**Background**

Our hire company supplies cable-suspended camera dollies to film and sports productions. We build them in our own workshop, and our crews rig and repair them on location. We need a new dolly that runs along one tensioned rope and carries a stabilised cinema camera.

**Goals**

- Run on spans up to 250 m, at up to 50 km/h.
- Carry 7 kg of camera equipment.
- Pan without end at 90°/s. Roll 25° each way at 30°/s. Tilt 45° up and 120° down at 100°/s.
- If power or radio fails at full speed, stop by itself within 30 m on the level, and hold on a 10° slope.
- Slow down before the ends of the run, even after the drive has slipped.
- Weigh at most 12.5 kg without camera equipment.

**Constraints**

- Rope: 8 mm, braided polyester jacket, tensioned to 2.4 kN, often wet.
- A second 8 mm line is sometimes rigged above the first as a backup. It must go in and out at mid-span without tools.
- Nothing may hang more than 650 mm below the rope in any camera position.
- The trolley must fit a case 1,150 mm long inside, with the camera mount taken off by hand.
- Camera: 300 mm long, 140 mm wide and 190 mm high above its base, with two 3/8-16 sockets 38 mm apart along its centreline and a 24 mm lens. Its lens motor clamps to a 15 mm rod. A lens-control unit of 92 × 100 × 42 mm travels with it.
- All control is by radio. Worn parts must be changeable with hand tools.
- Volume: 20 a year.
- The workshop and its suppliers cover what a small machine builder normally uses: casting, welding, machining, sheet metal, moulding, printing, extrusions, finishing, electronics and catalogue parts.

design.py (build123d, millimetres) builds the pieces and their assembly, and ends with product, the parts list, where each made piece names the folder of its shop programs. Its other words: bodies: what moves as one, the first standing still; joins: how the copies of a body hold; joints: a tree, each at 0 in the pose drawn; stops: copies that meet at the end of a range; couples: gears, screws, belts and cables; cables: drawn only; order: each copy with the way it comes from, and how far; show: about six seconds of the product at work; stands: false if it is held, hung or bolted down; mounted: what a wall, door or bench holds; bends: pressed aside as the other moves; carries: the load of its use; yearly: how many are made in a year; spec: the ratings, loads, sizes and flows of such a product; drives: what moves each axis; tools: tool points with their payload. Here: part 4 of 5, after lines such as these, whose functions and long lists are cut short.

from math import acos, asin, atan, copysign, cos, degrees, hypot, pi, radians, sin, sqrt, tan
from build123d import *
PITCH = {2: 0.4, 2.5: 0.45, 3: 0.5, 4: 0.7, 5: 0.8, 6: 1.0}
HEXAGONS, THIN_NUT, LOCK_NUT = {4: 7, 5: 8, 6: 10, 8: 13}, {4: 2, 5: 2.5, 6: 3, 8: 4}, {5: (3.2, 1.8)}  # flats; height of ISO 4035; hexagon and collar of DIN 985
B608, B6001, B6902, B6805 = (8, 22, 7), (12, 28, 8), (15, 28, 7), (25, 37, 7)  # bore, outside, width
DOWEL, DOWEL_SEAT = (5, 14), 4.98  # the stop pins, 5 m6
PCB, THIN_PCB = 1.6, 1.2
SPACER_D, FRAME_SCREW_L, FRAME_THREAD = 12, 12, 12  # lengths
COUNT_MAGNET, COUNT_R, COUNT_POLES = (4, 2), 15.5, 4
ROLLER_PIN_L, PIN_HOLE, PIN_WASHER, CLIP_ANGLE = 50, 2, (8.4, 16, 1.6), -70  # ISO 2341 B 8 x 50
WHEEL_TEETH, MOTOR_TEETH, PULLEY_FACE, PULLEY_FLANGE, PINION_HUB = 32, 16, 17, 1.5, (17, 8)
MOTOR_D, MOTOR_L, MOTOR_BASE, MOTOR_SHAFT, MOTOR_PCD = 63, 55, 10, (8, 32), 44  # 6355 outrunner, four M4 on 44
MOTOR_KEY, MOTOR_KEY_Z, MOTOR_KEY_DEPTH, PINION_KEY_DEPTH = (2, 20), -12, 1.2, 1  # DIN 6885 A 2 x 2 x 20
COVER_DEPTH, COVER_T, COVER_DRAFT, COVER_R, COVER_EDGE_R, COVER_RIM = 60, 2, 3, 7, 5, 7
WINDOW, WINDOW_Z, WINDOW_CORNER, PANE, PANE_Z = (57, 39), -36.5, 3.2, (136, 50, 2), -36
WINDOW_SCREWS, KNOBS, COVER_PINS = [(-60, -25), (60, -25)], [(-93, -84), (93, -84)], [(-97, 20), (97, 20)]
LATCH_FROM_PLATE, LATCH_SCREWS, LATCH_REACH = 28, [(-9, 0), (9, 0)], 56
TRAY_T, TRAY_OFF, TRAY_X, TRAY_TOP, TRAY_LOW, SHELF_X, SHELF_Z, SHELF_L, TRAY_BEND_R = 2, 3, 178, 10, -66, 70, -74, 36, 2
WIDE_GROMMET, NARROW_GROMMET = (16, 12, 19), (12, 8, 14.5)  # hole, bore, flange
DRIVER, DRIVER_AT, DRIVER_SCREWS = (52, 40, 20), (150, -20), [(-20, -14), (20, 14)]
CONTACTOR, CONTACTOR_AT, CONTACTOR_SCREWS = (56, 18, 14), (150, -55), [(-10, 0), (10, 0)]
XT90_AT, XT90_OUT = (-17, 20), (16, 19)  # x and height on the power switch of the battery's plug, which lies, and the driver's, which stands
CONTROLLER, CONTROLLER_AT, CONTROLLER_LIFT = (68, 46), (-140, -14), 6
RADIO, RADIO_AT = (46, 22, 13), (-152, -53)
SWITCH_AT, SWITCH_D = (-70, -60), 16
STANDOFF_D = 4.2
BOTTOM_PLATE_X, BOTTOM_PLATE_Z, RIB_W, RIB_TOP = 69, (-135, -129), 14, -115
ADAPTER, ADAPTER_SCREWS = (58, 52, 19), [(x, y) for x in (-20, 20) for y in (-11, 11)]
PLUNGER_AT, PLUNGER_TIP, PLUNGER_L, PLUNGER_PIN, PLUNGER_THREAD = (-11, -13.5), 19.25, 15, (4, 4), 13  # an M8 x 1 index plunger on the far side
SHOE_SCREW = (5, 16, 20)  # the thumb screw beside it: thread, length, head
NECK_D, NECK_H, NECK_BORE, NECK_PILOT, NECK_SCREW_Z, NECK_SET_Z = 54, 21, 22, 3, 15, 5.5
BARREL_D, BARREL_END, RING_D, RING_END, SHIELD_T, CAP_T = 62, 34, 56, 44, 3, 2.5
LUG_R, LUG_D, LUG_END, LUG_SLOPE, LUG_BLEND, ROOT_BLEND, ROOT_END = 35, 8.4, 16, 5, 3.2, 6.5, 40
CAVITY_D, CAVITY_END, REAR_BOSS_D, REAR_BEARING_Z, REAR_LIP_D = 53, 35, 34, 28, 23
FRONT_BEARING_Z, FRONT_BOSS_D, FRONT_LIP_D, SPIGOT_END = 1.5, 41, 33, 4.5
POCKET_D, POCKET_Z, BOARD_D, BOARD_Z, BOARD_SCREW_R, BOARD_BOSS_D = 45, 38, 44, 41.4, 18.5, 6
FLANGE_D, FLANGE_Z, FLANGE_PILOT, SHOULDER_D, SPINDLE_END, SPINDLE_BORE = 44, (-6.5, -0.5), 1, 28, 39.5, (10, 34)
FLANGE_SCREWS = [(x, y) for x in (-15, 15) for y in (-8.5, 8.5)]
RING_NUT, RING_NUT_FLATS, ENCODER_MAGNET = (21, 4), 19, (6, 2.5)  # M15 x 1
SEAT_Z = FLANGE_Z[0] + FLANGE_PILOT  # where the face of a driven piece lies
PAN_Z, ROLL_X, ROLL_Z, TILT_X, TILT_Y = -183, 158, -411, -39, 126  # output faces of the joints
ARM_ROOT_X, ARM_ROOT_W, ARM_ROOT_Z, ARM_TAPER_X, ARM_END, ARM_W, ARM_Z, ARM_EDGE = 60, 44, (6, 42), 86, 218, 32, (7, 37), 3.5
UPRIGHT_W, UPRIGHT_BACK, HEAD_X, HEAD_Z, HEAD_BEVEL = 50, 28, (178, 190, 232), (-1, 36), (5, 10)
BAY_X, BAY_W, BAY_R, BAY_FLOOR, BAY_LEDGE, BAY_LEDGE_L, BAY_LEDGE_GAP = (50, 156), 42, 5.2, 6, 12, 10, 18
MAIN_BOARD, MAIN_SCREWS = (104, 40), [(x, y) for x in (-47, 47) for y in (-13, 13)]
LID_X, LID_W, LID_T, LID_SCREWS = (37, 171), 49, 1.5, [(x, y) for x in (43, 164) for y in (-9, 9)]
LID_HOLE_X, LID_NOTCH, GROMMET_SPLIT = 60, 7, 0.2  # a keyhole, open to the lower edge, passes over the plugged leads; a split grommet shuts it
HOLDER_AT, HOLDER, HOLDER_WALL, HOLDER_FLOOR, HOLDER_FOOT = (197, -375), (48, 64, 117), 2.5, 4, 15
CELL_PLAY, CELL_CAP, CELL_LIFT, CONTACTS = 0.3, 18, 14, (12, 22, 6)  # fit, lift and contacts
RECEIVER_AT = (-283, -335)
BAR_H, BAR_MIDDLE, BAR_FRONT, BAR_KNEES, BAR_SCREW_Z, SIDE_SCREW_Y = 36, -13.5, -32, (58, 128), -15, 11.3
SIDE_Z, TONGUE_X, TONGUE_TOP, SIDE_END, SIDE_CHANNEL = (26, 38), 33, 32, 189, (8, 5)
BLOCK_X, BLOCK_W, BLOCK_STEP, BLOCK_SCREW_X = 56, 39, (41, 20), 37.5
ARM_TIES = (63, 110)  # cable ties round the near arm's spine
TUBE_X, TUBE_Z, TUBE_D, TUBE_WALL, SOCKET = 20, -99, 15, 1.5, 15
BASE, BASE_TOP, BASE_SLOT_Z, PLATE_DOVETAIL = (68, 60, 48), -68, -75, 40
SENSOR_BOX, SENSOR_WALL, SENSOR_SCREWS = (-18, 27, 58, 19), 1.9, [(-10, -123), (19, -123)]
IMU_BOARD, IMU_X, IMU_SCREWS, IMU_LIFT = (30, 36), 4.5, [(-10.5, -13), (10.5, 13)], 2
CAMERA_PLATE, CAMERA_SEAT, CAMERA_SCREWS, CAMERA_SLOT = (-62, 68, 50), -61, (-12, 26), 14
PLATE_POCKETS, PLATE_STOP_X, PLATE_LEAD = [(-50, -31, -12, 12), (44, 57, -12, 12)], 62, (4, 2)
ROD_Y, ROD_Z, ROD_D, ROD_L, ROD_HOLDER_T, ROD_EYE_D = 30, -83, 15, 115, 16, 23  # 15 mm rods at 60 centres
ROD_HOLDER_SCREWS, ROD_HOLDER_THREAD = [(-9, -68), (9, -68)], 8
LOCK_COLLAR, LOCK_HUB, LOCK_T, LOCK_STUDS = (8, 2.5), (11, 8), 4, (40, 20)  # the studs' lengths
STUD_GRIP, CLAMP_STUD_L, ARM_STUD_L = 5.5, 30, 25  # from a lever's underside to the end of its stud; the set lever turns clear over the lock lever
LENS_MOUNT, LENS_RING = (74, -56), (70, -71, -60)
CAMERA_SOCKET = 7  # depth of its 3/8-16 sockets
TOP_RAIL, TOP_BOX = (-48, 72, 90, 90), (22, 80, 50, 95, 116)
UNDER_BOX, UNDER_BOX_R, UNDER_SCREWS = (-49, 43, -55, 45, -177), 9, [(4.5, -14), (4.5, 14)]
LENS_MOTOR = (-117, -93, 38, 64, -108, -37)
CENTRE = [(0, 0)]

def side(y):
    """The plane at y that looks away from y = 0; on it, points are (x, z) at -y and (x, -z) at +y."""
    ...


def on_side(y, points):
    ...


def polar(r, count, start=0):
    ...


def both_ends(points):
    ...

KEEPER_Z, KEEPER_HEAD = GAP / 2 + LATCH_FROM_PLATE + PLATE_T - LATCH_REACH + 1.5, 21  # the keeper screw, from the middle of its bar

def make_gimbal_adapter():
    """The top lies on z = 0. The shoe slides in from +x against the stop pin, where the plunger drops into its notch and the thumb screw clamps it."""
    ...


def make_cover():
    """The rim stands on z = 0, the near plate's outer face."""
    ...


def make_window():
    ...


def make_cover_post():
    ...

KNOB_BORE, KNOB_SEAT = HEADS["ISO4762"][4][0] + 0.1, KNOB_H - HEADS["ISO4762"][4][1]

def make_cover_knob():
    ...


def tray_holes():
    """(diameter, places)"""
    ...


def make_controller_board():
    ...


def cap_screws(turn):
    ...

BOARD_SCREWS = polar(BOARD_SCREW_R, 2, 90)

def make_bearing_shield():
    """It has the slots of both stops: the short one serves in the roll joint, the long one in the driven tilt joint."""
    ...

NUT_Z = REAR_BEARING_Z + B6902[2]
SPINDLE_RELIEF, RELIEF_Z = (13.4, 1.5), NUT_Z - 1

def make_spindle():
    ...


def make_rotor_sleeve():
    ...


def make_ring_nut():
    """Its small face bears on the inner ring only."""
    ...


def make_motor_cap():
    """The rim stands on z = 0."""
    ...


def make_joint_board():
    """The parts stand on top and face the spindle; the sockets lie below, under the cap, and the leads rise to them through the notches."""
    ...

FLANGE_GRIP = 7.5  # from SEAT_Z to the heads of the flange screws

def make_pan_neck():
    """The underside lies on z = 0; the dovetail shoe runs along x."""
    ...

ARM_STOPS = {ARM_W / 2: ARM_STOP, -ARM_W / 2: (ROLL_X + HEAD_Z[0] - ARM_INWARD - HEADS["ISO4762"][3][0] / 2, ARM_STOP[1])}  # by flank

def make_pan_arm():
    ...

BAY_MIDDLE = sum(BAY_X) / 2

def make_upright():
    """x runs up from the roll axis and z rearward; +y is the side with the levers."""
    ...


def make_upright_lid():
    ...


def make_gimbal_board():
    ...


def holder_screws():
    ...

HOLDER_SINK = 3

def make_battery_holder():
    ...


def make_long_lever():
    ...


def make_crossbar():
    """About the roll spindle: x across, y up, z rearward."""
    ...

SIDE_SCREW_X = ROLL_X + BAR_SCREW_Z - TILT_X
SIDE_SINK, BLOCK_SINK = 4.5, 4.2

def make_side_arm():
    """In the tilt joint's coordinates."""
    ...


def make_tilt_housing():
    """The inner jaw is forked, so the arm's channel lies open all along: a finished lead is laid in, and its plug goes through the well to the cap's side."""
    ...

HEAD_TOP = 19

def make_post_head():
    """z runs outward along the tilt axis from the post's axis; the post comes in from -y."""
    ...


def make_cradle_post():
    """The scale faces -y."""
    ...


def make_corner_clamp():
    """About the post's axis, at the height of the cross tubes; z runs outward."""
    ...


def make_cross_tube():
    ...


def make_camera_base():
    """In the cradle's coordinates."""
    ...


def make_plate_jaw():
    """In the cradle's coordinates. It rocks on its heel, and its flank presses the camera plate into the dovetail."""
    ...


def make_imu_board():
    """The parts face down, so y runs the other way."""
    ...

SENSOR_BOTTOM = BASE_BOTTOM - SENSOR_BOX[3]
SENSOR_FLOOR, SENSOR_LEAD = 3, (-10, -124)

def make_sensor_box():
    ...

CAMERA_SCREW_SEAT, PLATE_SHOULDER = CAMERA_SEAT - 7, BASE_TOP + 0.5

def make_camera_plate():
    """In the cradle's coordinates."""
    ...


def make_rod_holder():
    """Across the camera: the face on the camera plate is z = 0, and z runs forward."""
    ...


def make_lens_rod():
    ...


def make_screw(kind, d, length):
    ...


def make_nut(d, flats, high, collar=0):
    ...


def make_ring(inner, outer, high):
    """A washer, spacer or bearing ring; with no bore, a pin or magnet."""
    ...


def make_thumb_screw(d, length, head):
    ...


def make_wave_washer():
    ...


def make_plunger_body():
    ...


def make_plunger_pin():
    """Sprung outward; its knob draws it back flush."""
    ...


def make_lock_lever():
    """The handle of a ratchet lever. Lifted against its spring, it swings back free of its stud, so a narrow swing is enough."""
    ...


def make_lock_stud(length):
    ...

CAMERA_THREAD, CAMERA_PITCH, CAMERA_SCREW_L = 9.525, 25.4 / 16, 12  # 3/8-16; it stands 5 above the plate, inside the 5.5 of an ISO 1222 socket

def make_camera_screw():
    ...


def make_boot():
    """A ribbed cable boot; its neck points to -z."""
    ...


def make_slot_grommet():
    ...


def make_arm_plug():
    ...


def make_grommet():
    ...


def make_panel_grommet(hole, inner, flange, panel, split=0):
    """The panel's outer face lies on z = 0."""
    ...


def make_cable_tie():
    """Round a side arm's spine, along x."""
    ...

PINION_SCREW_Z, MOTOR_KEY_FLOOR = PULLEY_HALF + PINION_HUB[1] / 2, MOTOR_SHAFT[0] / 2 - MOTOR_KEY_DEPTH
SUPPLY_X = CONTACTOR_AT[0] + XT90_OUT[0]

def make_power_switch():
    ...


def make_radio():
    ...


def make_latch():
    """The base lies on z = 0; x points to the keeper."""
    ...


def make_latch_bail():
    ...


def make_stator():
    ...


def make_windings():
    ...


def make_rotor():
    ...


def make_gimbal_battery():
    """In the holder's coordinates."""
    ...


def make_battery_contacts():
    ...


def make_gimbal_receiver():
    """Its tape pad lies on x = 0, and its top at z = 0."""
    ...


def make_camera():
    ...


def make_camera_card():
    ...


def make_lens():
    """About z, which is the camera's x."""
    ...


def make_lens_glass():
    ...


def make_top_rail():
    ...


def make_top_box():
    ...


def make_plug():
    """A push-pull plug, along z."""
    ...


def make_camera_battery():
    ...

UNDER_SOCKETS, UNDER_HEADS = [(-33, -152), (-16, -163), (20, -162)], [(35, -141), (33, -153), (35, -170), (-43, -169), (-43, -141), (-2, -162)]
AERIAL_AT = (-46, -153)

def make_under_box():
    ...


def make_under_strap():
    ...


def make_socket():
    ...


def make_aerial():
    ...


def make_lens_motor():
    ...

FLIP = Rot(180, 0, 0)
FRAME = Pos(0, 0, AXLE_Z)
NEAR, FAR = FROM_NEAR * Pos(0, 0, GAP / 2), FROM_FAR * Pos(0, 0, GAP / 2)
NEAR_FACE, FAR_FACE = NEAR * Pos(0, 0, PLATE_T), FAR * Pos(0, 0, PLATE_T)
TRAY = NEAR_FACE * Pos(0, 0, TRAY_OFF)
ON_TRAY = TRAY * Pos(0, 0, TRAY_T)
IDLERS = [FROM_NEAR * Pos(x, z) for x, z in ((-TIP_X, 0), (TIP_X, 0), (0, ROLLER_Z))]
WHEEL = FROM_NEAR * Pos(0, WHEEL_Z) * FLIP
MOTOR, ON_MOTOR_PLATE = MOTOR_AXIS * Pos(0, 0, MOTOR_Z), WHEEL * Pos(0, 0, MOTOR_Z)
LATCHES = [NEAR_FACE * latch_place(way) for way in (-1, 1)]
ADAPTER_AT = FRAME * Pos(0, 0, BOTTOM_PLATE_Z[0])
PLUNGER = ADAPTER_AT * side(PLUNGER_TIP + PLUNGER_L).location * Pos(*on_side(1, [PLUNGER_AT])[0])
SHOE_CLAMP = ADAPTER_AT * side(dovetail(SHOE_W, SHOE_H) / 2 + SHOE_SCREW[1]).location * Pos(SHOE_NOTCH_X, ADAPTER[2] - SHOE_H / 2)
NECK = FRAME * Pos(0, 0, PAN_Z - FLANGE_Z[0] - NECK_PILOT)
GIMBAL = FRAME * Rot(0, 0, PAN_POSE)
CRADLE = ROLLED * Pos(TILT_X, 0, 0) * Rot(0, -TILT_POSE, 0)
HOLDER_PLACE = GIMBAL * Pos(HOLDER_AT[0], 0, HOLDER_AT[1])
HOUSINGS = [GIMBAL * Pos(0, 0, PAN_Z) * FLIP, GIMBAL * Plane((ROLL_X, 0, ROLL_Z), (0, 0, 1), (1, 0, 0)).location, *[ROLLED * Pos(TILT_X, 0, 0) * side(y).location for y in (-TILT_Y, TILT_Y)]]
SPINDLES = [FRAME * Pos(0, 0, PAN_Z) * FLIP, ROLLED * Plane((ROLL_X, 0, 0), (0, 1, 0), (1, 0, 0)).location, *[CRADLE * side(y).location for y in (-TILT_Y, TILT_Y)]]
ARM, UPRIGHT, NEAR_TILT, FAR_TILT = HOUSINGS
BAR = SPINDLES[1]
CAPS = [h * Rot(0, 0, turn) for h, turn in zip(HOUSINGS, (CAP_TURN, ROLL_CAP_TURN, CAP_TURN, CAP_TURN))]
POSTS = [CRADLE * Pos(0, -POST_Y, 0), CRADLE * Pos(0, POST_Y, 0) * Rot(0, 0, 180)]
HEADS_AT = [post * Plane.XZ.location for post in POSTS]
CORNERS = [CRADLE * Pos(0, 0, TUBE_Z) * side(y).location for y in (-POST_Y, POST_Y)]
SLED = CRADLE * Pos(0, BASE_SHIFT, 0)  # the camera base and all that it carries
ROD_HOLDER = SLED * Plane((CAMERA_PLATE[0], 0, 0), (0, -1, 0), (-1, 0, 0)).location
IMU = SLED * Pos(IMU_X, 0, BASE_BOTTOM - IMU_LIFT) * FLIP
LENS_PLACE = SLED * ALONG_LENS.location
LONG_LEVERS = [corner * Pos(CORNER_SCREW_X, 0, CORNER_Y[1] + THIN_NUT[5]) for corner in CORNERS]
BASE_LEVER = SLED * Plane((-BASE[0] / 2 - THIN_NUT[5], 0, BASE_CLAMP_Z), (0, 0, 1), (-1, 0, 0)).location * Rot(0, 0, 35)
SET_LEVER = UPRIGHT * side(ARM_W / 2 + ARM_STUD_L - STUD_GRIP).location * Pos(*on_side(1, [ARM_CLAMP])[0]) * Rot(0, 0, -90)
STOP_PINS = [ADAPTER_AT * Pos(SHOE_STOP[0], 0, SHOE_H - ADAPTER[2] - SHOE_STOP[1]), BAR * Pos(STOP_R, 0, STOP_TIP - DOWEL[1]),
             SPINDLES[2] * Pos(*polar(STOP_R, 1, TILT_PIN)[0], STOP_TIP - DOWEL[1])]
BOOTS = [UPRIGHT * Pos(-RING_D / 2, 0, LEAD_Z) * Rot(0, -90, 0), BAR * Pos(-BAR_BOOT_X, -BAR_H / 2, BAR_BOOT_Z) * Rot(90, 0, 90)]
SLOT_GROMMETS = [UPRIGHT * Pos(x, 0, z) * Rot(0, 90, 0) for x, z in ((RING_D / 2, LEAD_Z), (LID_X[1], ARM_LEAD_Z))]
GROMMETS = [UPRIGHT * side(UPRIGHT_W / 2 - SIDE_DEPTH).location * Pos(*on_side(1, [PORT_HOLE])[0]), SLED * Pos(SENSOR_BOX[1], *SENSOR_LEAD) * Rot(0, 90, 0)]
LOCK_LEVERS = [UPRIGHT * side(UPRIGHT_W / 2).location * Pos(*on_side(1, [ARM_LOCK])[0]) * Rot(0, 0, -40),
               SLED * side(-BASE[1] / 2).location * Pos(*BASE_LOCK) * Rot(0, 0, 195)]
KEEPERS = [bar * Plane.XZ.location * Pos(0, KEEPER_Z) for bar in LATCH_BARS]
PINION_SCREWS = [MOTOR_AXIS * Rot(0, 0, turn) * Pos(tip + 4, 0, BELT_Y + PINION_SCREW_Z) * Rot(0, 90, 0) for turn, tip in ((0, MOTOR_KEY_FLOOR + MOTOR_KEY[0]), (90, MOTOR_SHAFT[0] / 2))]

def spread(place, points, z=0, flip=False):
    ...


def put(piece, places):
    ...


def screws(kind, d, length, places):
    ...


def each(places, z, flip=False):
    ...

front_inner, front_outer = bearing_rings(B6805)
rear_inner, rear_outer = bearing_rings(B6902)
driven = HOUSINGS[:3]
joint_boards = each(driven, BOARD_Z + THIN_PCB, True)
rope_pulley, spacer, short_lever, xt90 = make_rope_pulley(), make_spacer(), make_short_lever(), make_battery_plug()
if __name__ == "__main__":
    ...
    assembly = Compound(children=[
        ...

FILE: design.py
        ON_TRAY * Pos(*CONTACTOR_AT) * make_power_switch(),  # Power switch-1
        ON_TRAY * Pos(CONTACTOR_AT[0] + XT90_AT[0], CONTACTOR_AT[1], XT90_AT[1]) * xt90,  # Battery plug-1
        ON_TRAY * Plane((SUPPLY_X, CONTACTOR_AT[1], XT90_OUT[1]), (0, 0, 1), (0, 1, 0)).location * xt90,  # Driver plug-1
        *screws("ISO7380", 3, 8, spread(TRAY, tray_holes()[1][1], flip=True)),  # Module screw
        ON_TRAY * Pos(*RADIO_AT) * make_radio(),  # Trolley receiver-1
        *put(make_ring(3, STANDOFF_D, TRAY_T + CONTROLLER_LIFT), spread(TRAY, tray_holes()[2][1])),  # Standoff
        ON_TRAY * Pos(*CONTROLLER_AT, CONTROLLER_LIFT) * make_controller_board(),  # Controller board-1
        *screws("ISO7380", 3, 6, spread(ON_TRAY, tray_holes()[2][1], CONTROLLER_LIFT + PCB)),  # Controller screw
        *put(make_cover_post(), spread(NEAR_FACE, KNOBS, (COVER_DEPTH - COVER_T) / 2)),  # Cover post
        *screws("ISO7380", 4, 16, spread(NEAR, KNOBS, flip=True)),  # Post screw
        *put(make_ring(0, 3, 10), spread(NEAR, COVER_PINS)),  # Cover pin
        NEAR_FACE * make_cover(),  # Cover-1
        NEAR_FACE * Pos(0, 0, COVER_DEPTH - COVER_T - PANE[2]) * make_window(),  # Window-1
        *screws("ISO7380", 5, 10, spread(NEAR_FACE, WINDOW_SCREWS, COVER_DEPTH)),  # Window screw
        *put(make_nut(5, HEXAGONS[5], *LOCK_NUT[5]), spread(NEAR_FACE, WINDOW_SCREWS, COVER_DEPTH - COVER_T - PANE[2], True)),  # Window nut
        *put(make_cover_knob(), spread(NEAR_FACE, KNOBS, COVER_DEPTH)),  # Cover knob
        *screws("ISO4762", 4, 16, spread(NEAR_FACE, KNOBS, COVER_DEPTH + KNOB_SEAT)),  # Knob screw
        *put(make_latch(), LATCHES),  # Latch
        *put(make_latch_bail(), LATCHES),  # Latch bail
        *screws("ISO7380", 3, 8, [p for latch in LATCHES for p in spread(latch, LATCH_SCREWS, 1.2)]),  # Latch screw
        *put(make_nut(3, 5.5, 2.4, 1.6), [p for latch in LATCHES for p in spread(latch, LATCH_SCREWS, -COVER_T, True)]),  # Latch nut
        *screws("ISO7380", 6, 30, each(KEEPERS, KEEPER_HEAD)),  # Keeper screw
        *put(make_nut(6, HEXAGONS[6], THIN_NUT[6]), each(KEEPERS, -SPACER_D / 2, True)),  # Keeper nut
        ADAPTER_AT * make_gimbal_adapter(),  # Gimbal adapter-1
        *screws("ISO4762", 5, 16, spread(FRAME, ADAPTER_SCREWS, BOTTOM_PLATE_Z[1])),  # Adapter screw
        *put(make_ring(0, *DOWEL), STOP_PINS),  # Stop pin
        PLUNGER * make_plunger_body(),  # Plunger body-1
        PLUNGER * make_plunger_pin(),  # Plunger pin-1
        PLUNGER * Pos(0, 0, ADAPTER[1] / 2 - PLUNGER_TIP - PLUNGER_L) * make_nut(8, HEXAGONS[8], THIN_NUT[8]),  # Plunger nut-1
        SHOE_CLAMP * make_thumb_screw(*SHOE_SCREW),  # Shoe screw-1
        NECK * make_pan_neck(),  # Pan neck-1
        *put(make_thumb_screw(4, 8, 10), [NECK * Pos(NECK_D / 2 - 1, 0, NECK_SCREW_Z) * Rot(0, 90, 0), SLED * Pos(PLATE_STOP_X, 0, BASE_SLOT_Z) * FLIP]),  # Thumb screw
        NECK * Pos(NECK_D / 2, 0, NECK_SET_Z) * Rot(0, 90, 0) * make_screw("ISO4026", 3, 4),  # Neck set screw-1
        *put(make_spindle(), SPINDLES),  # Spindle
        *put(make_rotor_sleeve(), SPINDLES),  # Rotor sleeve
        *put(make_ring_nut(), each(SPINDLES, NUT_Z)),  # Ring nut
        *put(front_inner, each(SPINDLES, FRONT_BEARING_Z)),  # Front bearing inner
        *put(front_outer, each(HOUSINGS, FRONT_BEARING_Z)),  # Front bearing outer
        *put(rear_inner, each(SPINDLES, REAR_BEARING_Z)),  # Rear bearing inner
        *put(rear_outer, each(HOUSINGS, REAR_BEARING_Z)),  # Rear bearing outer
        *put(make_wave_washer(), each(HOUSINGS, NUT_Z)),  # Wave washer
        *put(make_rotor(), SPINDLES[:3]),  # Rotor
        *put(make_stator(), driven),  # Stator
        *put(make_windings(), driven),  # Windings
        *put(make_ring(0, *ENCODER_MAGNET), each(SPINDLES[:3], SPINDLE_END - ENCODER_MAGNET[1])),  # Encoder magnet
        *put(make_bearing_shield(), HOUSINGS),  # Bearing shield
        *screws("ISO10642", 3, 8, [p for h in HOUSINGS for p in spread(h, polar(LUG_R, 4), flip=True)]),  # Shield screw
        *put(make_joint_board(), joint_boards),  # Joint board
        *screws("ISO7045", 2, 5, [p for h in driven for p in spread(h, BOARD_SCREWS, BOARD_Z + THIN_PCB)]),  # Joint board screw
        *put(make_motor_cap(), each(CAPS, RING_END)),  # Motor cap
        *screws("ISO10642", 2, 6, [p for cap in CAPS for p in spread(cap, cap_screws(0), RING_END + CAP_T)]),  # Cap screw
        *screws("ISO4762", 4, 12, [p for s in (SPINDLES[0], *SPINDLES[2:]) for p in spread(s, FLANGE_SCREWS, SEAT_Z - FLANGE_GRIP, True)]),  # Flange screw
        ARM * make_pan_arm(),  # Pan arm-1
        *screws("ISO4762", 3, 5, [ARM * side(y).location * Pos(*on_side(y, [stop])[0]) for y, stop in ARM_STOPS.items()]),  # Arm stop screw
        ARM * Pos(ARM_END, 0, sum(ARM_Z) / 2) * Rot(0, 90, 0) * make_arm_plug(),  # Arm plug-1
        UPRIGHT * make_upright(),  # Upright-1
        UPRIGHT * Pos(BAY_MIDDLE, 0, BAY_LEDGE) * make_gimbal_board(),  # Gimbal board-1
        *screws("ISO7045", 2.5, 6, spread(UPRIGHT * Pos(BAY_MIDDLE, 0), MAIN_SCREWS, BAY_LEDGE + PCB)),  # Gimbal board screw
        UPRIGHT * Pos(0, 0, UPRIGHT_BACK) * make_upright_lid(),  # Upright lid-1
        *screws("ISO7380", 3, 8, spread(UPRIGHT, LID_SCREWS, UPRIGHT_BACK + LID_T)),  # Lid screw
        UPRIGHT * Pos(LID_HOLE_X, 0, UPRIGHT_BACK + LID_T) * make_panel_grommet(*WIDE_GROMMET, LID_T, GROMMET_SPLIT),  # Lid grommet-1
        HOLDER_PLACE * make_battery_holder(),  # Battery holder-1
        *screws("ISO4762", 3, 8, [p for y in (-HOLDER[1] / 2, HOLDER[1] / 2) for p in spread(HOLDER_PLACE * side(y).location, on_side(y, holder_screws()), -HOLDER_SINK)]),  # Holder screw
        HOLDER_PLACE * make_battery_contacts(),  # Battery contacts-1
        HOLDER_PLACE * make_gimbal_battery(),  # Gimbal battery-1
        GIMBAL * Pos(ROLL_X + SHIELD_T, 0, RECEIVER_AT[0]) * make_gimbal_receiver(),  # Gimbal receiver-1
        *put(make_boot(), BOOTS),  # Cable boot
        *put(make_slot_grommet(), SLOT_GROMMETS),  # Slot grommet
        *put(make_grommet(), GROMMETS),  # Grommet
        *put(make_long_lever(), LONG_LEVERS),  # Long lever
        *screws("ISO4026", 5, CLAMP_STUD_L, each(LONG_LEVERS, STUD_GRIP)),  # Corner screw
        BASE_LEVER * short_lever,  # Short lever-1
        *screws("ISO4026", 5, CLAMP_STUD_L, each([BASE_LEVER], STUD_GRIP)),  # Base screw-1
        SET_LEVER * short_lever,  # Set lever-1
        *screws("ISO4026", 5, ARM_STUD_L, each([SET_LEVER], STUD_GRIP)),  # Arm screw-1
        *put(make_nut(5, HEXAGONS[5], THIN_NUT[5]), each([*LONG_LEVERS, BASE_LEVER, SET_LEVER], 0, True)),  # Lever nut
        *put(make_lock_lever(), LOCK_LEVERS),  # Lock lever
        LOCK_LEVERS[0] * make_lock_stud(LOCK_STUDS[0]),  # Sleeve screw-1
        LOCK_LEVERS[1] * make_lock_stud(LOCK_STUDS[1]),  # Jaw screw-1
        BAR * make_crossbar(),  # Crossbar-1
        *screws("ISO10642", 4, 12, spread(BAR, FLANGE_SCREWS, BAR_MIDDLE, True)),  # Crossbar screw
        *put(make_side_arm(), HOUSINGS[2:]),  # Side arm
        *screws("ISO4762", 4, 16, [p for h in HOUSINGS[2:] for p in spread(h, [(SIDE_SCREW_X, y) for y in (-SIDE_SCREW_Y, SIDE_SCREW_Y)], SIDE_Z[1] - SIDE_SINK)]),  # Side arm screw
        *put(make_tilt_housing(), HOUSINGS[2:]),  # Tilt housing
        *screws("ISO4762", 4, 16, [p for h in HOUSINGS[2:] for p in spread(h, [(BLOCK_SCREW_X, y) for y in (-SIDE_SCREW_Y, SIDE_SCREW_Y)], ROOT_END - BLOCK_SINK)]),  # Tongue screw
        *put(make_cable_tie(), spread(NEAR_TILT, [(x, 0) for x in ARM_TIES])),  # Cable tie
        *put(make_post_head(), HEADS_AT),  # Post head
        *put(make_cradle_post(), POSTS),  # Cradle post
        *screws("ISO4762", 6, 20, each(POSTS, HEAD_TOP)),  # Head screw

        *put(make_corner_clamp(), CORNERS),  # Corner clamp
        *put(make_cross_tube(), spread(CRADLE * Plane.XZ.location, both_ends([(TUBE_X, TUBE_Z)]))),  # Cross tube
        SLED * make_camera_base(),  # Camera base-1
        SLED * make_plate_jaw(),  # Plate jaw-1
        IMU * make_imu_board(),  # IMU board-1
        *screws("ISO7045", 2, 5, spread(IMU, [(x, -y) for x, y in IMU_SCREWS], PCB)),  # IMU screw
        SLED * make_sensor_box(),  # Sensor box-1
        *screws("ISO7380", 3, 8, [p for y in (-SENSOR_BOX[2] / 2, SENSOR_BOX[2] / 2) for p in spread(SLED * side(y).location, on_side(y, SENSOR_SCREWS))]),  # Sensor box screw
        SLED * make_camera_plate(),  # Camera plate-1
        *put(make_camera_screw(), spread(SLED, [(x, 0) for x in CAMERA_SCREWS], CAMERA_SCREW_SEAT, True)),  # Camera screw
        ROD_HOLDER * make_rod_holder(),  # Rod holder-1
        *screws("ISO4762", 3, 16, spread(ROD_HOLDER, ROD_HOLDER_SCREWS, ROD_HOLDER_T - 6)),  # Rod holder screw
        ROD_HOLDER * Pos(-ROD_Y, ROD_Z) * make_lens_rod(),  # Lens rod-1
        ROD_HOLDER * Pos(-ROD_Y, ROD_Z - ROD_D / 2 - 4, ROD_HOLDER_T / 2) * Rot(90, 0, 0) * make_screw("ISO4026", 4, 4),  # Rod set screw-1
        SLED * make_camera(),  # Camera-1
        SLED * make_camera_card(),  # Camera card-1
        LENS_PLACE * Pos(0, 0, LENS_RING[1]) * make_ring(0, LENS_RING[0], LENS_RING[2] - LENS_RING[1]),  # Lens lock ring-1
        LENS_PLACE * make_lens(),  # Lens-1
        LENS_PLACE * make_lens_glass(),  # Lens glass-1
        SLED * make_top_rail(),  # Top rail-1
        SLED * make_top_box(),  # Top box-1
        SLED * Pos(TOP_BOX[0], -14, TOP_BOX[4] - 8) * Rot(0, -90, 0) * make_plug(),  # Top plug-1
        SLED * make_camera_battery(),  # Camera battery-1
        SLED * make_lens_motor(),  # Lens motor-1
        SLED * Plane.XZ.location * Pos(sum(LENS_MOTOR[:2]) / 2, ROD_Z - 14, 12 - ROD_Y) * make_screw("ISO7380", 4, 20),  # Lens motor screw-1
        SLED * make_under_box(),  # Under box-1
        *put(make_socket(), spread(SLED * side(UNDER_BOX[2]).location, UNDER_SOCKETS)),  # Under box socket
        SLED * make_under_strap(),  # Under box strap-1
        SLED * Pos(UNDER_SOCKETS[0][0], UNDER_BOX[2] - 6, UNDER_SOCKETS[0][1] + 7) * make_plug(),  # Under box plug-1
        SLED * Pos(UNDER_BOX[1], *AERIAL_AT) * Rot(0, 90, 0) * make_aerial(),  # Aerial-1
        *screws("ISO10642", 4, 10, spread(SLED, UNDER_SCREWS, SENSOR_BOTTOM + SENSOR_FLOOR)),  # Under box screw
    ])


# ---- The product
def n(name, *numbers):
    """Copies by number: n("Pin", 2) is the second, n("Pin", 1, 4) the first four, n("Pin") the only one."""
    first, last = (numbers[0], numbers[-1]) if numbers else (1, 1)
    return [f"{name}-{k}" for k in range(first, last + 1)]


def at(place, *point):
    return [round(v, 3) for v in (place * Pos(*(point or (0, 0, 0)))).position]


def way(place, *direction):
    return [round(v, 6) for v in (place * Pos(*direction)).position - place.position]


def step(copies, place, direction, travel):
    return {"put": copies, "from": way(place, *direction), "travel": travel}


def group(name, first, *steps):
    return {"group": name, "steps": [{"put": first}, *steps]}


def listed(steps):
    return [c for s in steps for c in (listed(s["steps"]) if "group" in s else s["put"]) if c[0] != "@"]


ANODISED, RED, BRIGHT, STAINLESS, BLACK = "#1b1b1d anodised aluminium", "#c8242b anodised aluminium", "aluminium", "stainless steel", "#1c1c1e plastic"


def made(folder, finish=ANODISED, material="aluminium 6061-T6", **more):
    return {"folder": folder, "material": material, "finish": finish, **more}


def unit(name, material, finish, grams, **more):
    return {"bought": name, "material": material, "finish": finish, "grams": grams, **more}


def thread(male, d, start, end, pitch=None):
    return {"male": male, "d": d, "pitch": pitch or PITCH[d], "from": list(start), "to": list(end)}


def threads(d, points, z0, z1, pitch=None):
    return [thread(False, d, (x, y, z0), (x, y, z1), pitch) for x, y in points]


UP, DOWN, AHEAD, BACK, LEFT, RIGHT = (0, 0, 1), (0, 0, -1), (-1, 0, 0), (1, 0, 0), (0, -1, 0), (0, 1, 0)
DRIVE_MOTOR = "sensored brushless outrunner motor 6355, 330 KV, 2.2 kW, 24 V 90 A, shaft 8 with keyway"
GIMBAL_MOTOR = "frameless torque motor 56 x 18, bore 26, 0.75 N m, 2.1 N m peak at 8 A, 16 V"
CAMERA = "cinema camera with 24 mm prime lens, top rail, lens control box and V-mount battery"
UNDER = "lens control and video radio unit with aerial, 12 V"
LATCH = "spring-loaded draw latch 75 x 18, strip bail, stainless, 100 N"  # its lever and bail swing; drawn shut
RATCHET = "ratchet clamping lever M4, handle 25, lift to index, stainless, stud 20 or 40"
INDEX_PLUNGER = "index plunger M8x1, pin 4, travel 4, no rest position"  # its pin is drawn sprung in
BRAKE = "permanent-magnet power-off brake 3.2 N m, 12 V 12 W, 10000 rpm, 4 kJ a stop, bore 10 with keyway, 52 x 27"
STOP_BUTTON = "latching push switch 16 mm, 24 V 3 A, IP65"

# Screws and nuts go in with threadlocker, except the knobs, clamp screws and thumb screws that a hand turns, and the jack and motor plate screws that set the grip.
# None is used on the cover, as it cracks PC and ASA: window and latches have lock nuts, run up snug and dry.
STAINLESS_SCREWS = {
    "ISO7380 M5x12": ["Frame screw", "Motor plate screw"], "ISO7380 M5x10": ["Window screw"], "ISO7380 M4x10": ["Tray screw"], "ISO7380 M4x12": ["Carrier screw"],
    "ISO7380 M4x16": ["Post screw", "Jack block screw"], "ISO7380 M4x20": ["Lens motor screw"], "ISO7380 M3x6": ["Controller screw"], "ISO7380 M3x12": ["Guard screw"],
    "ISO7380 M3x8": ["Module screw", "Latch screw", "Lid screw", "Sensor box screw", "Cowl screw", "Armature screw"], "ISO7045 M2.5x20": ["Hall screw"], "ISO7045 M2.5x6": ["Gimbal board screw"],
    "ISO7045 M2x5": ["Joint board screw", "IMU screw"], "ISO10642 M2x6": ["Cap screw"], "ISO10642 M3x8": ["Shield screw"], "ISO10642 M3x12": ["Cheek screw"],
    "ISO10642 M4x12": ["Motor screw", "Crossbar screw"], "ISO4762 M3x8": ["Holder screw"], "ISO4762 M4x25": ["Jack screw"],
    "ISO4762 M3x16": ["Rod holder screw"], "ISO4762 M4x12": ["Flange screw", "Brake screw"], "ISO4762 M4x16": ["Knob screw", "Side arm screw", "Tongue screw"],
    "ISO7380 M6x30": ["Keeper screw"], "ISO4026 M3x4": ["Neck set screw"], "ISO4026 M5x25": ["Arm screw"], "ISO4026 M5x30": ["Corner screw", "Base screw"],
    "ISO4762 M5x16": ["Adapter screw"], "ISO4762 M6x20": ["Head screw"], "ISO4026 M4x4": ["Rod set screw", "Pulley set screw"],
    "ISO10511 M3": ["Cheek nut", "Latch nut"], "ISO4035 M4": ["Jack nut"], "ISO4035 M5": ["Lever nut"], "ISO4035 M6": ["Keeper nut"], "ISO4035 M8x1": ["Plunger nut"],
    "ISO4035 M10x1": ["Shaft nut"], "ISO7089 M8": ["Pin washer"], "ISO2338 3x10": ["Cover pin"], "ISO2338 5x14": ["Stop pin"], "STANDOFF M3x8": ["Standoff"]}

PIECES = {
    "Near plate": made("near_plate"), "Far plate": made("far_plate"), "Spacer": made("spacer", BRIGHT), "Latch bar": made("latch_bar", BRIGHT),
    "Tip axle": made("tip_axle", STAINLESS, "stainless steel 303"), "Axle sleeve": made("axle_sleeve", BRIGHT), "Bearing spacer": made("bearing_spacer", BRIGHT),
    "Rope pulley": made("rope_pulley", BLACK, "acetal (POM)"), "Counting pulley": made("counting_pulley"), "Roller cheek": made("roller_cheek", material="aluminium 5052-H32"),
    "Bottom plate": made("bottom_plate"), "Gimbal adapter": made("gimbal_adapter"), "Bearing carrier": made("bearing_carrier"), "Motor plate": made("motor_plate"),
    "Roller bush": made("roller_bush", BRIGHT), "Jack block": made("jack_block"),
    "Drive shaft": made("drive_shaft", STAINLESS, "stainless steel 303"), "Drive hub": made("drive_hub", BRIGHT),
    "Drive tyre": made("drive_tyre", "#3a3a3a rubber", "rubber"),  # polyurethane rubber of 95 Shore A, cured on its blasted and primed hub
    "Belt guard": made("belt_guard", "#262628 plastic", "PA12"), "Guard insert": {"bought": "INSERT M3x6"}, "Motor cowl": made("motor_cowl", "#c4c6c8 plastic", "PA12"),
    "Tray": made("tray", BRIGHT, "aluminium 5052-H32"), "Cover": made("cover", "#202022 plastic", "ASA"), "Window": made("window", "clear", "PC"),
    "Cover post": made("cover_post", BRIGHT), "Cover knob": made("cover_knob"),
    "Controller board": made("controller_board", "green", "FR4"), "Hall board": made("hall_board", "black", "FR4"), "Joint board": made("joint_board", "green", "FR4"),
    "Gimbal board": made("gimbal_board", "green", "FR4"), "IMU board": made("imu_board", "green", "FR4"),
    "Pan neck": made("pan_neck"), "Rotor sleeve": made("rotor_sleeve", BRIGHT),
    "Spindle": made("spindle", material="aluminium 7075-T6", threads=[thread(True, B6902[0], (0, 0, RELIEF_Z + SPINDLE_RELIEF[1]), (0, 0, SPINDLE_END), 1)]),
    "Ring nut": made("ring_nut", STAINLESS, "stainless steel 303", threads=threads(B6902[0], CENTRE, 0, RING_NUT[1], 1)),
    "Bearing shield": made("bearing_shield"), "Motor cap": made("motor_cap", BRIGHT), "Pan arm": made("pan_arm"), "Upright": made("upright"),
    "Upright lid": made("upright_lid", material="aluminium 5052-H32"), "Battery holder": made("battery_holder", "#262628 plastic", "PA12"),
    "Long lever": made("long_lever", RED), "Short lever": made("short_lever", RED), "Set lever": made("short_lever", RED),
    "Crossbar": made("crossbar"), "Side arm": made("side_arm"), "Tilt housing": made("tilt_housing"), "Post head": made("post_head"), "Cradle post": made("cradle_post"),
    "Corner clamp": made("corner_clamp"), "Cross tube": made("cross_tube"), "Plate jaw": made("plate_jaw"),
    "Camera base": made("camera_base"), "Sensor box": made("sensor_box"), "Camera plate": made("camera_plate"), "Rod holder": made("rod_holder"), "Lens rod": made("lens_rod"),
    **{name: {"bought": kind, "finish": STAINLESS} for kind, names in STAINLESS_SCREWS.items() for name in names},
    **{f"{place} bearing {ring}": {"bought": f"BEARING {size}"} for place, size in (("Idler", 608), ("Drive", 6001), ("Front", 6805), ("Rear", 6902)) for ring in ("inner", "outer")},
    "Arm stop screw": {"bought": "ISO4762 M3x5", "finish": "blackened steel"},
    "Wave washer": unit("wave spring washer for a 28 mm bearing, 27.6 x 23 x 0.3, 40 N", "spring steel", "steel", 0.43, flexible=True),
    "Plunger body": unit(INDEX_PLUNGER, "stainless steel 303", STAINLESS, 6, threads=[thread(True, 8, (0, 0, -1), (0, 0, -PLUNGER_L), 1)]),
    "Plunger pin": unit(INDEX_PLUNGER, "stainless steel 303", BLACK, 6),
    "Shoe screw": unit("knurled thumb screw M5 x 16, low, head 20 x 4", "stainless steel 303", STAINLESS, 12, threads=[thread(True, SHOE_SCREW[0], (0, 0, 0), (0, 0, -SHOE_SCREW[1]))]),
    "Lock lever": unit(RATCHET, "stainless steel 304", STAINLESS, 8),
    **{name: unit(RATCHET, "stainless steel 303", STAINLESS, grams, threads=[thread(True, 4, (0, 0, 0), (0, 0, -length))])
       for name, length, grams in zip(("Sleeve screw", "Jaw screw"), LOCK_STUDS, (6, 4))},
    "Counting magnet": {"bought": "MAGNET 4x2"}, "Encoder magnet": unit("encoder magnet, disc 6 x 2.5, N35H, diametrically magnetised", "neodymium", "nickel", 0.5),
    "Track rope": unit("rope 8 mm, HMPE core in a braided polyester jacket, 35 kN", "cord", "#222224 rubber", 72, flexible=True),
    "Roller pin": unit("clevis pin ISO2341 B 8 x 50, 2 mm cross hole, stainless", "stainless steel 304", STAINLESS, 23),
    "R-clip": unit("R-clip 1.6 x 30 for an 8 mm pin, stainless", "spring steel", STAINLESS, 1.3, flexible=True),
    "Hall spacer": unit("aluminium spacer 5 x 2.7 x 13", "aluminium 6061", BRIGHT, 0.5), "Tray spacer": unit("aluminium spacer 8 x 4.2 x 3", "aluminium 6061", BRIGHT, 0.3),
    "Key": unit("parallel key DIN 6885 A 4 x 4 x 40", "stainless steel 304", STAINLESS, 5), "Motor key": unit("parallel key DIN 6885 A 2 x 2 x 20", "stainless steel 304", STAINLESS, 0.6),
    "Brake body": unit(BRAKE, "steel, copper and neodymium magnet", "steel", 230), "Brake armature": unit(BRAKE, "steel", "steel", 70),
    "Brake shim": unit("shim ring 10 x 16 x 0.5, steel, DIN 988", "steel", "steel", 0.5),
    "Brake key": unit("parallel key DIN 6885 A 3 x 3 x 10", "stainless steel 304", STAINLESS, 0.7),
    "Window nut": unit("nylon-insert lock nut DIN 985 M5, low, 5 high, stainless", "stainless steel 304", STAINLESS, 1, threads=threads(5, CENTRE, 0, sum(LOCK_NUT[5]))),
    "Carrier washer": unit("small washer ISO 7092 M4, 8 x 0.5, stainless", "stainless steel 304", STAINLESS, 0.14),
    "Armature washer": unit("penny washer M3, 15 x 1, stainless", "stainless steel 304", STAINLESS, 1.3),
    "Shaft ring": unit("bearing spacer washer 12 x 17 x 1, steel", "steel", "steel", 0.9), "Shaft washer": unit("shim ring 10 x 16 x 1, steel, DIN 988", "steel", "steel", 1),
    "Shaft sleeve": unit("bearing spacer sleeve 12 x 16 x 16, steel", "steel", "steel", 11),
    "Wheel pulley": unit("timing pulley HTD 5M, 32 teeth, 15 mm belt, bore 12, keyway", "aluminium 6061", BRIGHT, 92),
    "Motor pulley": unit("timing pulley HTD 5M, 16 teeth, 15 mm belt, bore 8, keyway", "aluminium 6061", BRIGHT, 24,
                         threads=[thread(False, 4, (MOTOR_SHAFT[0] / 2 + PINION_KEY_DEPTH, 0, PINION_SCREW_Z), (PINION_HUB[0] / 2, 0, PINION_SCREW_Z)),
                                  thread(False, 4, (0, MOTOR_SHAFT[0] / 2, PINION_SCREW_Z), (0, PINION_HUB[0] / 2, PINION_SCREW_Z))]),
    "Belt": unit("timing belt round-tooth 5 mm, 15 wide, endless, 250 long, 50 teeth", "rubber", "black rubber", 13, flexible=True),
    "Drive motor stator": unit(DRIVE_MOTOR, "aluminium, steel and copper", BLACK, 400, threads=threads(4, polar(MOTOR_PCD / 2, 4, 45), 0, 8)),
    "Drive motor bell": unit(DRIVE_MOTOR, "steel with neodymium magnets", BRIGHT, 280),
    "Stop button": unit(STOP_BUTTON, "stainless steel", STAINLESS, 14, threads=[thread(True, SWITCH_D, (0, 0, 0), (0, 0, -20), 1)]),
    "Stop button nut": unit("hex lock nut M16x1, 19 across flats, 2.5 high", "brass", "nickel", 2.4, threads=threads(SWITCH_D, CENTRE, 0, 2.5, 1)),
    "Drive battery": unit("lithium polymer battery 6S 22.2 V 10 Ah 15C, 5C charge, with thermistor and protection on its charge lead", "lithium polymer", "#2f6b2a plastic", 1200),
    **{name: unit("battery plug XT90, 90 A", "PA66", "#d8b020 plastic", 8) for name in ("Battery plug", "Driver plug")},
    "Battery pad": unit("self-adhesive foam sheet 1 mm, 178 x 112", "foam", "black rubber", 3),
    "Battery strap": unit("hook-and-loop strap 20 x 280", "webbing", "black fabric", 6, flexible=True),
    "Motor driver": unit("brushless motor driver 8 to 36 V, 70 A, 120 A peak, Hall and serial inputs, 12 V 2 A limited output, 6 mm2 supply leads, on a heat sink", "aluminium", "#30343a paint", 110, threads=threads(3, DRIVER_SCREWS, 0, 7)),
    "Power switch": unit("anti-spark power switch 30 V 120 A with 80 A fuse and two XT90 sockets", "potted electronics", BLACK, 58, threads=threads(3, CONTACTOR_SCREWS, 0, 7)),
    "Trolley receiver": unit("radio receiver 2.4 GHz, 1.5 km, 5 V 0.1 A, serial output", "ABS", BLACK, 17),
    "Latch": unit(LATCH, "stainless steel 304", STAINLESS, 14), "Latch bail": unit(LATCH, "stainless steel 304", STAINLESS, 4),
    "Thumb screw": unit("knurled thumb screw M4 x 8, low, head 10 x 4", "brass", "brass", 3, threads=[thread(True, 4, (0, 0, 0), (0, 0, -8))]),
    "Stator": unit(GIMBAL_MOTOR, "laminated silicon steel", "steel", 120), "Windings": unit(GIMBAL_MOTOR, "copper, potted", "copper", 35),
    "Rotor": unit(GIMBAL_MOTOR, "steel ring with neodymium magnets", "nickel", 85),
    "Gimbal battery": unit("lithium polymer battery 4S 14.8 V 3.4 Ah 20 A, with protection, fuse, thermistor and power button", "ABS", "#303032 plastic", 380),
    "Battery contacts": unit("blade connector for a battery, 20 A", "PA6-GF30", BLACK, 4),
    "Gimbal receiver": unit("radio receiver 2.4 GHz, 1.5 km, 5 V 0.1 A, serial output, two aerials", "ABS", BLACK, 14),
    "Cable boot": unit("strain relief boot for 4.5 mm cable, 9 x 6 slot", "rubber", "black rubber", 1),
    "Slot grommet": unit("slot grommet for 4.5 mm cable, 9 x 6 slot", "rubber", "black rubber", 0.3),
    "Grommet": unit("split cable grommet for 3 mm cable, 8 mm hole", "rubber", "black rubber", 0.3),
    "Arm plug": unit("tube end plug for a 25 mm bore", "LDPE", BLACK, 1.2),
    "Wide grommet": unit("rubber grommet for a 16 mm hole, 16 x 12, 1.5 mm panel", "rubber", "black rubber", 1.4, flexible=True),
    "Lid grommet": unit("split rubber grommet for a 16 mm hole, 16 x 12, 1.5 mm panel", "rubber", "black rubber", 1.4, flexible=True),
    "Narrow grommet": unit("rubber grommet for a 12 mm hole, 12 x 8, 1.5 mm panel", "rubber", "black rubber", 0.9, flexible=True),
    "Cable clip": unit("self-adhesive cable clip 12 x 8 for 2.5 mm cable", "PA66", BLACK, 0.2),
    "Cable tie": unit("cable tie 2.5 x 100, nylon, 80 N", "PA66", BLACK, 0.2, flexible=True),
    "Lens motor": unit("lens motor 12 V with 15 mm rod clamp", "aluminium", ANODISED, 220,
                       threads=[thread(False, 4, (sum(LENS_MOTOR[:2]) / 2, ROD_Y + 0.6, ROD_Z - 14), (sum(LENS_MOTOR[:2]) / 2, ROD_Y + 11, ROD_Z - 14))]),
    "Camera screw": unit("camera screw 3/8-16 x 12", "stainless steel 304", STAINLESS, 12, prop=True, threads=[thread(True, CAMERA_THREAD, (0, 0, 0), (0, 0, -CAMERA_SCREW_L), CAMERA_PITCH)]),
    "Under box screw": {"bought": "ISO10642 M4x10", "finish": STAINLESS, "prop": True},
    "Camera": unit(CAMERA, "aluminium", "#3a3b3e paint", 2350, prop=True, threads=threads(CAMERA_THREAD, [(x, 0) for x in CAMERA_SCREWS], CAMERA_SEAT, CAMERA_SEAT + CAMERA_SOCKET, CAMERA_PITCH)),
    "Camera card": unit(CAMERA, "aluminium", RED, 9, prop=True), "Lens lock ring": unit(CAMERA, "aluminium", RED, 40, prop=True),
    "Lens": unit(CAMERA, "aluminium", "#18181a paint", 1100, prop=True), "Lens glass": unit(CAMERA, "glass", "#1d2a38 glass", 100, prop=True),
    "Top rail": unit(CAMERA, "aluminium", ANODISED, 200, prop=True), "Top box": unit(CAMERA, "aluminium", "#45464a paint", 120, prop=True),
    "Top plug": unit(CAMERA, "brass", "chrome", 15, prop=True), "Camera battery": unit(CAMERA, "ABS", BLACK, 1200, prop=True),
    "Under box": unit(UNDER, "aluminium", ANODISED, 260, prop=True, threads=threads(4, UNDER_SCREWS, SENSOR_BOTTOM, SENSOR_BOTTOM - 8)),
    "Under box socket": unit(UNDER, "brass", "nickel", 6, prop=True), "Under box plug": unit(UNDER, "brass", "chrome", 15, prop=True),
    "Aerial": unit(UNDER, "rubber", "black rubber", 8, prop=True), "Under box strap": unit(UNDER, "webbing", "#77787c fabric", 1, prop=True),
}


def bearing(place, k):
    return n(f"{place} bearing inner", k) + n(f"{place} bearing outer", k)


def idler_steps(k, pulley):
    place = IDLERS[k - 1]
    return group(f"idler {k}", pulley, step(bearing("Idler", 2 * k - 1), place, DOWN, 10), step(n("Bearing spacer", k), place, UP, 18), step(bearing("Idler", 2 * k), place, UP, 10),
                 *[step(n("Counting magnet", 1, COUNT_POLES), place, DOWN, 6)] * (k == 1))


def joint_steps(k, housing):
    """One gimbal joint; the fourth is the idle pivot. The spindle with its shield and bearings goes in as a cartridge, on long studs in the screw holes,
    which keep the rotor off the stator. The rear bearing slides into its seat, so that no force passes through its balls."""
    place, motor = HOUSINGS[k - 1], k < 4
    return group(
        f"joint {k}", housing,
        step(n("Wave washer", k), place, DOWN, 40), *[step(n("Stator", k) + n("Windings", k), place, DOWN, 35)] * motor,
        group(f"cartridge {k}", n("Spindle", k),
              group(f"shield {k}", n("Bearing shield", k), step(bearing("Front", k), place, UP, 12)), step([f"@shield {k}"], place, UP, 45),
              step(n("Rotor sleeve", k), place, UP, 35), *[step(n("Rotor", k), place, UP, 35)] * motor, step(bearing("Rear", k), place, UP, 15),
              step(n("Ring nut", k), place, UP, 10), *[step(n("Encoder magnet", k), place, UP, 6)] * motor),
        step([f"@cartridge {k}"], place, DOWN, 45), step(n("Shield screw", 4 * k - 3, 4 * k), place, DOWN, 12),
        *[step(n("Joint board", k), place, UP, 15), step(n("Joint board screw", 2 * k - 1, 2 * k), place, UP, 10)] * motor)


def cap_steps(k):
    """A cap goes on when the joint's leads are plugged in."""
    return [step(n("Motor cap", k), HOUSINGS[k - 1], UP, 8), step(n("Cap screw", 3 * k - 2, 3 * k), HOUSINGS[k - 1], UP, 10)]


def lever_steps(lever, screw, place, travel=45, *nuts):
    """A knob is bonded on its screw's head, a lever is locked on its stud by a nut, and they are screwed in together."""
    return [group(lever, [lever], step([screw], place, UP, travel), *[step([nut], place, DOWN, travel) for nut in nuts]), step(["@" + lever], place, UP, travel)]


def tilt_side_steps(k):
    place = HOUSINGS[k + 1]
    return group(f"tilt side {k}", n("Side arm", k), joint_steps(k + 2, n("Tilt housing", k)), step([f"@joint {k + 2}"], place, AHEAD, 30),
                 step(n("Tongue screw", 2 * k - 1, 2 * k), place, UP, 20))


ORDER = [
    {"put": n("Far plate")},
    step(n("Spacer", 1, 4) + n("Latch bar", 1, 2) + n("Tip axle", 1, 2), NEAR, UP, 10),
    group("mount", n("Gimbal adapter"), step(n("Stop pin", 1), FRAME, DOWN, 10), step(n("Bottom plate"), FRAME, UP, 10), step(n("Adapter screw", 1, 4), FRAME, UP, 35)),
    step(["@mount"], NEAR, UP, 10), step(n("Frame screw", 1, 10), FAR, UP, 20),
    step(n("Hall spacer", 1, 2), NEAR, UP, 10), step(n("Hall board"), NEAR, UP, 50), step(n("Hall screw", 1, 2), NEAR, UP, 25), step(n("Cable clip", 1, 3), NEAR, UP, 8),
    idler_steps(1, n("Counting pulley")), step(["@idler 1"], NEAR, UP, 45), idler_steps(2, n("Rope pulley")), step(["@idler 2"], NEAR, UP, 45),
    step(n("Axle sleeve", 1, 2), NEAR, UP, 25),
    step(n("Stop button"), FAR, UP, 30), step(n("Stop button nut"), NEAR, UP, 25),
    group("near cheek", n("Roller cheek", 2), step(n("Roller bush", 2), FAR, UP, 6)), group("far cheek", n("Roller cheek", 1), step(n("Roller bush", 1), NEAR, UP, 6)),
    group("near side", n("Near plate"), step(n("Cover post", 1, 2) + n("Cover pin", 1, 2), NEAR, UP, 12), step(n("Post screw", 1, 2), FAR, UP, 20),
          step(n("Wide grommet", 1) + n("Narrow grommet", 1, 2), FAR, UP, 6), step(n("Cable clip", 4, 5), FAR, UP, 5),
          step(["@near cheek"], FRAME, UP, 25), step(n("Cheek screw", 4, 6), NEAR, UP, 15), step(n("Cheek nut", 4, 6), FAR, UP, 10)),
    step(["@far cheek"], FRAME, UP, 25), step(n("Cheek screw", 1, 3), FAR, UP, 15), step(n("Cheek nut", 1, 3), NEAR, UP, 10),
    step(["@near side"], NEAR, UP, 20), step(n("Frame screw", 11, 20), NEAR, UP, 20),
    # The drive is built, and its belt tensioned, on the bench. For a new belt or wheel it comes out again, by its four screws.
    group("drive", n("Motor plate"),
          group("motor", n("Drive motor stator") + n("Drive motor bell"), step(n("Motor key"), MOTOR, BACK, 5), step(n("Motor pulley"), MOTOR, DOWN, 35),
                *[step(n("Pulley set screw", k), place, UP, 10) for k, place in enumerate(PINION_SCREWS, 1)]),
          step(["@motor"], MOTOR, UP, 40), step(n("Motor screw", 1, 4), MOTOR, DOWN, 30),
          group("carrier", n("Bearing carrier"), step(bearing("Drive", 1), WHEEL, DOWN, 12), step(n("Shaft sleeve"), WHEEL, UP, 28), step(bearing("Drive", 2), WHEEL, UP, 12),
                step(n("Drive shaft"), WHEEL, UP, 90)),
          step(["@carrier"], WHEEL, UP, 65), step(n("Carrier washer", 1, 4), WHEEL, UP, 20), step(n("Carrier screw", 1, 4), WHEEL, UP, 30),
          step(n("Shaft ring"), WHEEL, DOWN, 55), step(n("Key"), WHEEL, BACK, 6), step(n("Wheel pulley"), WHEEL, DOWN, 55),
          {"put": n("Belt"), "in_place": "wound"},  # it is looped over the flanges with the carrier slid toward the motor
          group("guard", n("Belt guard"), step(n("Guard insert", 1, 2), WHEEL, UP, 8)), step(["@guard"], WHEEL, DOWN, 55), step(n("Guard screw", 1, 2), WHEEL, UP, 15),
          group("wheel", n("Drive hub"), {"put": n("Drive tyre"), "in_place": "poured"}),  # the tyre is moulded on
          step(["@wheel"], WHEEL, DOWN, 35), step(n("Shaft washer"), WHEEL, DOWN, 12), step(n("Shaft nut"), WHEEL, DOWN, 12),
          step(n("Brake shim"), WHEEL, UP, 18), step(n("Brake key"), WHEEL, BACK, 5), step(n("Brake body"), WHEEL, UP, 30), step(n("Brake screw", 1, 2), WHEEL, UP, 30), step(n("Brake armature"), WHEEL, UP, 18),
          step(n("Armature washer"), WHEEL, UP, 5), step(n("Armature screw"), WHEEL, UP, 12)),
    step(["@drive"], FAR, UP, 60), step(n("Motor plate screw", 1, 4), FAR, UP, 15), step(n("Motor cowl"), FAR, UP, 60), step(n("Cowl screw", 1, 3), FAR, UP, 12),
    step(n("Jack block"), FAR, UP, 10), step(n("Jack block screw", 1, 2), FAR, UP, 20),
    group("jack", n("Jack screw"), step(n("Jack nut"), FRAME, UP, 15)), step(["@jack"], FRAME, DOWN, 20),
    idler_steps(3, n("Rope pulley", 2)), step(["@idler 3"], FRAME, UP, 40),
    step(n("Roller pin"), FAR, UP, 55), step(n("Pin washer"), NEAR, UP, 12), step(n("R-clip"), IDLERS[2] * Rot(0, 0, CLIP_ANGLE), AHEAD, 25),
    step(n("Tray spacer", 1, 4), NEAR, UP, 5),
    group("electrics", n("Tray"), step(n("Standoff", 1, 4), TRAY, DOWN, 12), step(n("Motor driver") + n("Power switch") + n("Trolley receiver"), TRAY, UP, 10),
          step(n("Module screw", 1, 4), TRAY, DOWN, 12), step(n("Controller board"), TRAY, UP, 10), step(n("Controller screw", 1, 4), TRAY, UP, 10),
          step(n("Battery pad"), TRAY, UP, 40), step(n("Drive battery"), TRAY, UP, 40), {"put": n("Battery strap", 1, 2), "in_place": "tied"}),
    step(["@electrics"], NEAR, UP, 10), step(n("Tray screw", 1, 4), NEAR, UP, 20), step(n("Driver plug"), NEAR, UP, 12), step(n("Battery plug"), FRAME, AHEAD, 12),
    group("cover", n("Cover"), step(n("Window"), NEAR, DOWN, 60), step(n("Window screw", 1, 2), NEAR, UP, 12), step(n("Window nut", 1, 2), NEAR, DOWN, 60),
          *[s for k, latch in enumerate(LATCHES, 1) for s in (step(n("Latch", k) + n("Latch bail", k), latch, UP, 10), step(n("Latch screw", 2 * k - 1, 2 * k), latch, UP, 20),
                                                             step(n("Latch nut", 2 * k - 1, 2 * k), latch, DOWN, 8))]),
    step(["@cover"], NEAR, UP, 70), *[s for k, keeper in enumerate(KEEPERS, 1) for s in (step(n("Keeper screw", k), keeper, UP, 32), step(n("Keeper nut", k), keeper, DOWN, 6))],
    *lever_steps("Cover knob-1", "Knob screw-1", NEAR, 20), *lever_steps("Cover knob-2", "Knob screw-2", NEAR, 20),
    group("plunger", n("Plunger body") + n("Plunger pin"), step(n("Plunger nut"), PLUNGER, DOWN, 20)), step(["@plunger"], PLUNGER, UP, 15),
    joint_steps(1, n("Pan arm")), joint_steps(2, n("Upright")),
    group("gimbal", ["@joint 2"],
          step(n("Gimbal board"), UPRIGHT, UP, 25), step(n("Gimbal board screw", 1, 4), UPRIGHT, UP, 25),
          group("bar", n("Crossbar"), step(n("Stop pin", 2), BAR, UP, 16)), step(["@bar"], BAR, DOWN, 10), step(n("Crossbar screw", 1, 4), BAR, DOWN, 15),
          tilt_side_steps(1), step(["@tilt side 1"], NEAR_TILT, UP, 10), step(n("Side arm screw", 1, 2), NEAR_TILT, UP, 20),
          group("cradle", n("Camera base"), step(n("Plate jaw"), CRADLE, LEFT, 12), step(n("Lock lever", 2) + n("Jaw screw"), LOCK_LEVERS[1], UP, 25),
                step(n("Cross tube", 1, 2), CRADLE, LEFT, 140), *lever_steps("Short lever-1", "Base screw-1", BASE_LEVER, 30, "Lever nut-3"),
                step(n("IMU board"), IMU, UP, 15), step(n("IMU screw", 1, 2), IMU, UP, 15),
                group("under box", n("Sensor box"), step(n("Grommet", 2), GROMMETS[1], UP, 6),
                      step(n("Under box") + n("Under box socket", 1, 3) + n("Under box plug") + n("Under box strap") + n("Aerial"), CRADLE, DOWN, 30),
                      step(n("Under box screw", 1, 2), CRADLE, UP, 25)),
                step(["@under box"], CRADLE, DOWN, 15), step(n("Sensor box screw", 1, 2), CRADLE, LEFT, 12), step(n("Sensor box screw", 3, 4), CRADLE, RIGHT, 12),
                *[s for k, corner in enumerate(CORNERS, 1) for s in (
                    step(n("Corner clamp", k), corner, UP, 20), step(n("Cradle post", k), CRADLE, DOWN, 130), step(n("Post head", k), CRADLE, UP, 40),
                    step(n("Head screw", k), CRADLE, UP, 30), *lever_steps(f"Long lever-{k}", f"Corner screw-{k}", corner, 30, f"Lever nut-{k}"))],
                step(n("Stop pin", 3), NEAR_TILT, UP, 10)),
          step(["@cradle"], NEAR_TILT, DOWN, 9), step(n("Flange screw", 5, 8), NEAR_TILT, DOWN, 30),
          tilt_side_steps(2), step(["@tilt side 2"], FAR_TILT, UP, 10), step(n("Side arm screw", 3, 4), FAR_TILT, UP, 20), step(n("Flange screw", 9, 12), FAR_TILT, DOWN, 30),
          group("pan arm", ["@joint 1"], step(n("Pan neck"), FRAME, UP, 10), step(n("Flange screw", 1, 4), FRAME, UP, 45), step(n("Thumb screw", 1) + n("Neck set screw"), FRAME, BACK, 12),
                step(n("Arm stop screw", 2), GIMBAL, RIGHT, 10)),
          step(["@pan arm"], GIMBAL, AHEAD, 70), step(n("Arm stop screw", 1), GIMBAL, LEFT, 10), step(n("Arm plug"), GIMBAL, BACK, 10),
          step(n("Lock lever", 1) + n("Sleeve screw"), LOCK_LEVERS[0], UP, 45), *lever_steps("Set lever-1", "Arm screw-1", SET_LEVER, 20, "Lever nut-4"),
          # The finished leads are laid into their open notches and plugged in; then the caps close them in.
          step(n("Cable boot", 1) + n("Slot grommet", 1, 2), UPRIGHT, UP, 12), step(n("Cable boot", 2), BAR, DOWN, 12), {"put": n("Cable tie", 1, 2), "in_place": "tied"},
          *[s for k in (1, 2, 3, 4) for s in cap_steps(k)],
          # Receiver and holder are plugged into the open bay. The holder lies aside on its loop of lead while the lid's keyhole goes over the leads.
          step(n("Gimbal receiver"), GIMBAL, AHEAD, 10), step(n("Grommet", 1), GROMMETS[0], UP, 6), group("holder", n("Battery holder"), step(n("Battery contacts"), GIMBAL, UP, 125)),
          step(n("Upright lid"), UPRIGHT, UP, 20), step(n("Lid screw", 1, 4), UPRIGHT, UP, 12), step(n("Lid grommet"), UPRIGHT, UP, 6),
          step(["@holder"], GIMBAL, BACK, 30), step(n("Holder screw", 1, 2), GIMBAL, LEFT, 15), step(n("Holder screw", 3, 4), GIMBAL, RIGHT, 15),
          {"put": n("Gimbal battery"), "path": [way(GIMBAL, 0, 0, CELL_LIFT), way(GIMBAL, 60, 0, 0)]}),
    {**step(["@gimbal"], FRAME, BACK, 60), "aside": {"Plunger pin-1": way(PLUNGER, 0, 0, PLUNGER_PIN[1])}}, step(n("Shoe screw"), SHOE_CLAMP, UP, 15),
    group("camera", [f"{p}-1" for p, entry in PIECES.items() if entry.get("bought") == CAMERA],
          step(n("Camera plate"), CRADLE, DOWN, 10), step(n("Camera screw", 1, 2), CRADLE, DOWN, 25)),
    step(["@camera"], CRADLE, AHEAD, 110), step(n("Thumb screw", 2), CRADLE, DOWN, 10),
    step(n("Rod holder"), CRADLE, AHEAD, 10), step(n("Rod holder screw", 1, 2), CRADLE, AHEAD, 25), step(n("Lens rod"), CRADLE, AHEAD, 20), step(n("Rod set screw"), CRADLE, DOWN, 8),
    step(n("Lens motor"), CRADLE, AHEAD, 90), step(n("Lens motor screw"), CRADLE, LEFT, 25),
    {"put": n("Track rope"), "in_place": "threaded"},
]


def spindle_side(k):
    return [c for name in ("Spindle", "Rotor sleeve", "Ring nut", "Front bearing inner", "Rear bearing inner") + ("Rotor", "Encoder magnet") * (k < 4) for c in n(name, k)]


def housing_side(k):
    return [c for c in listed([joint_steps(k, []), *cap_steps(k)]) if c not in spindle_side(k)]


def steps_of(name, steps):
    """The copies of a group, wherever it is built."""
    return [c for s in steps if "group" in s for c in (listed(s["steps"]) if s["group"] == name else steps_of(name, s["steps"]))]
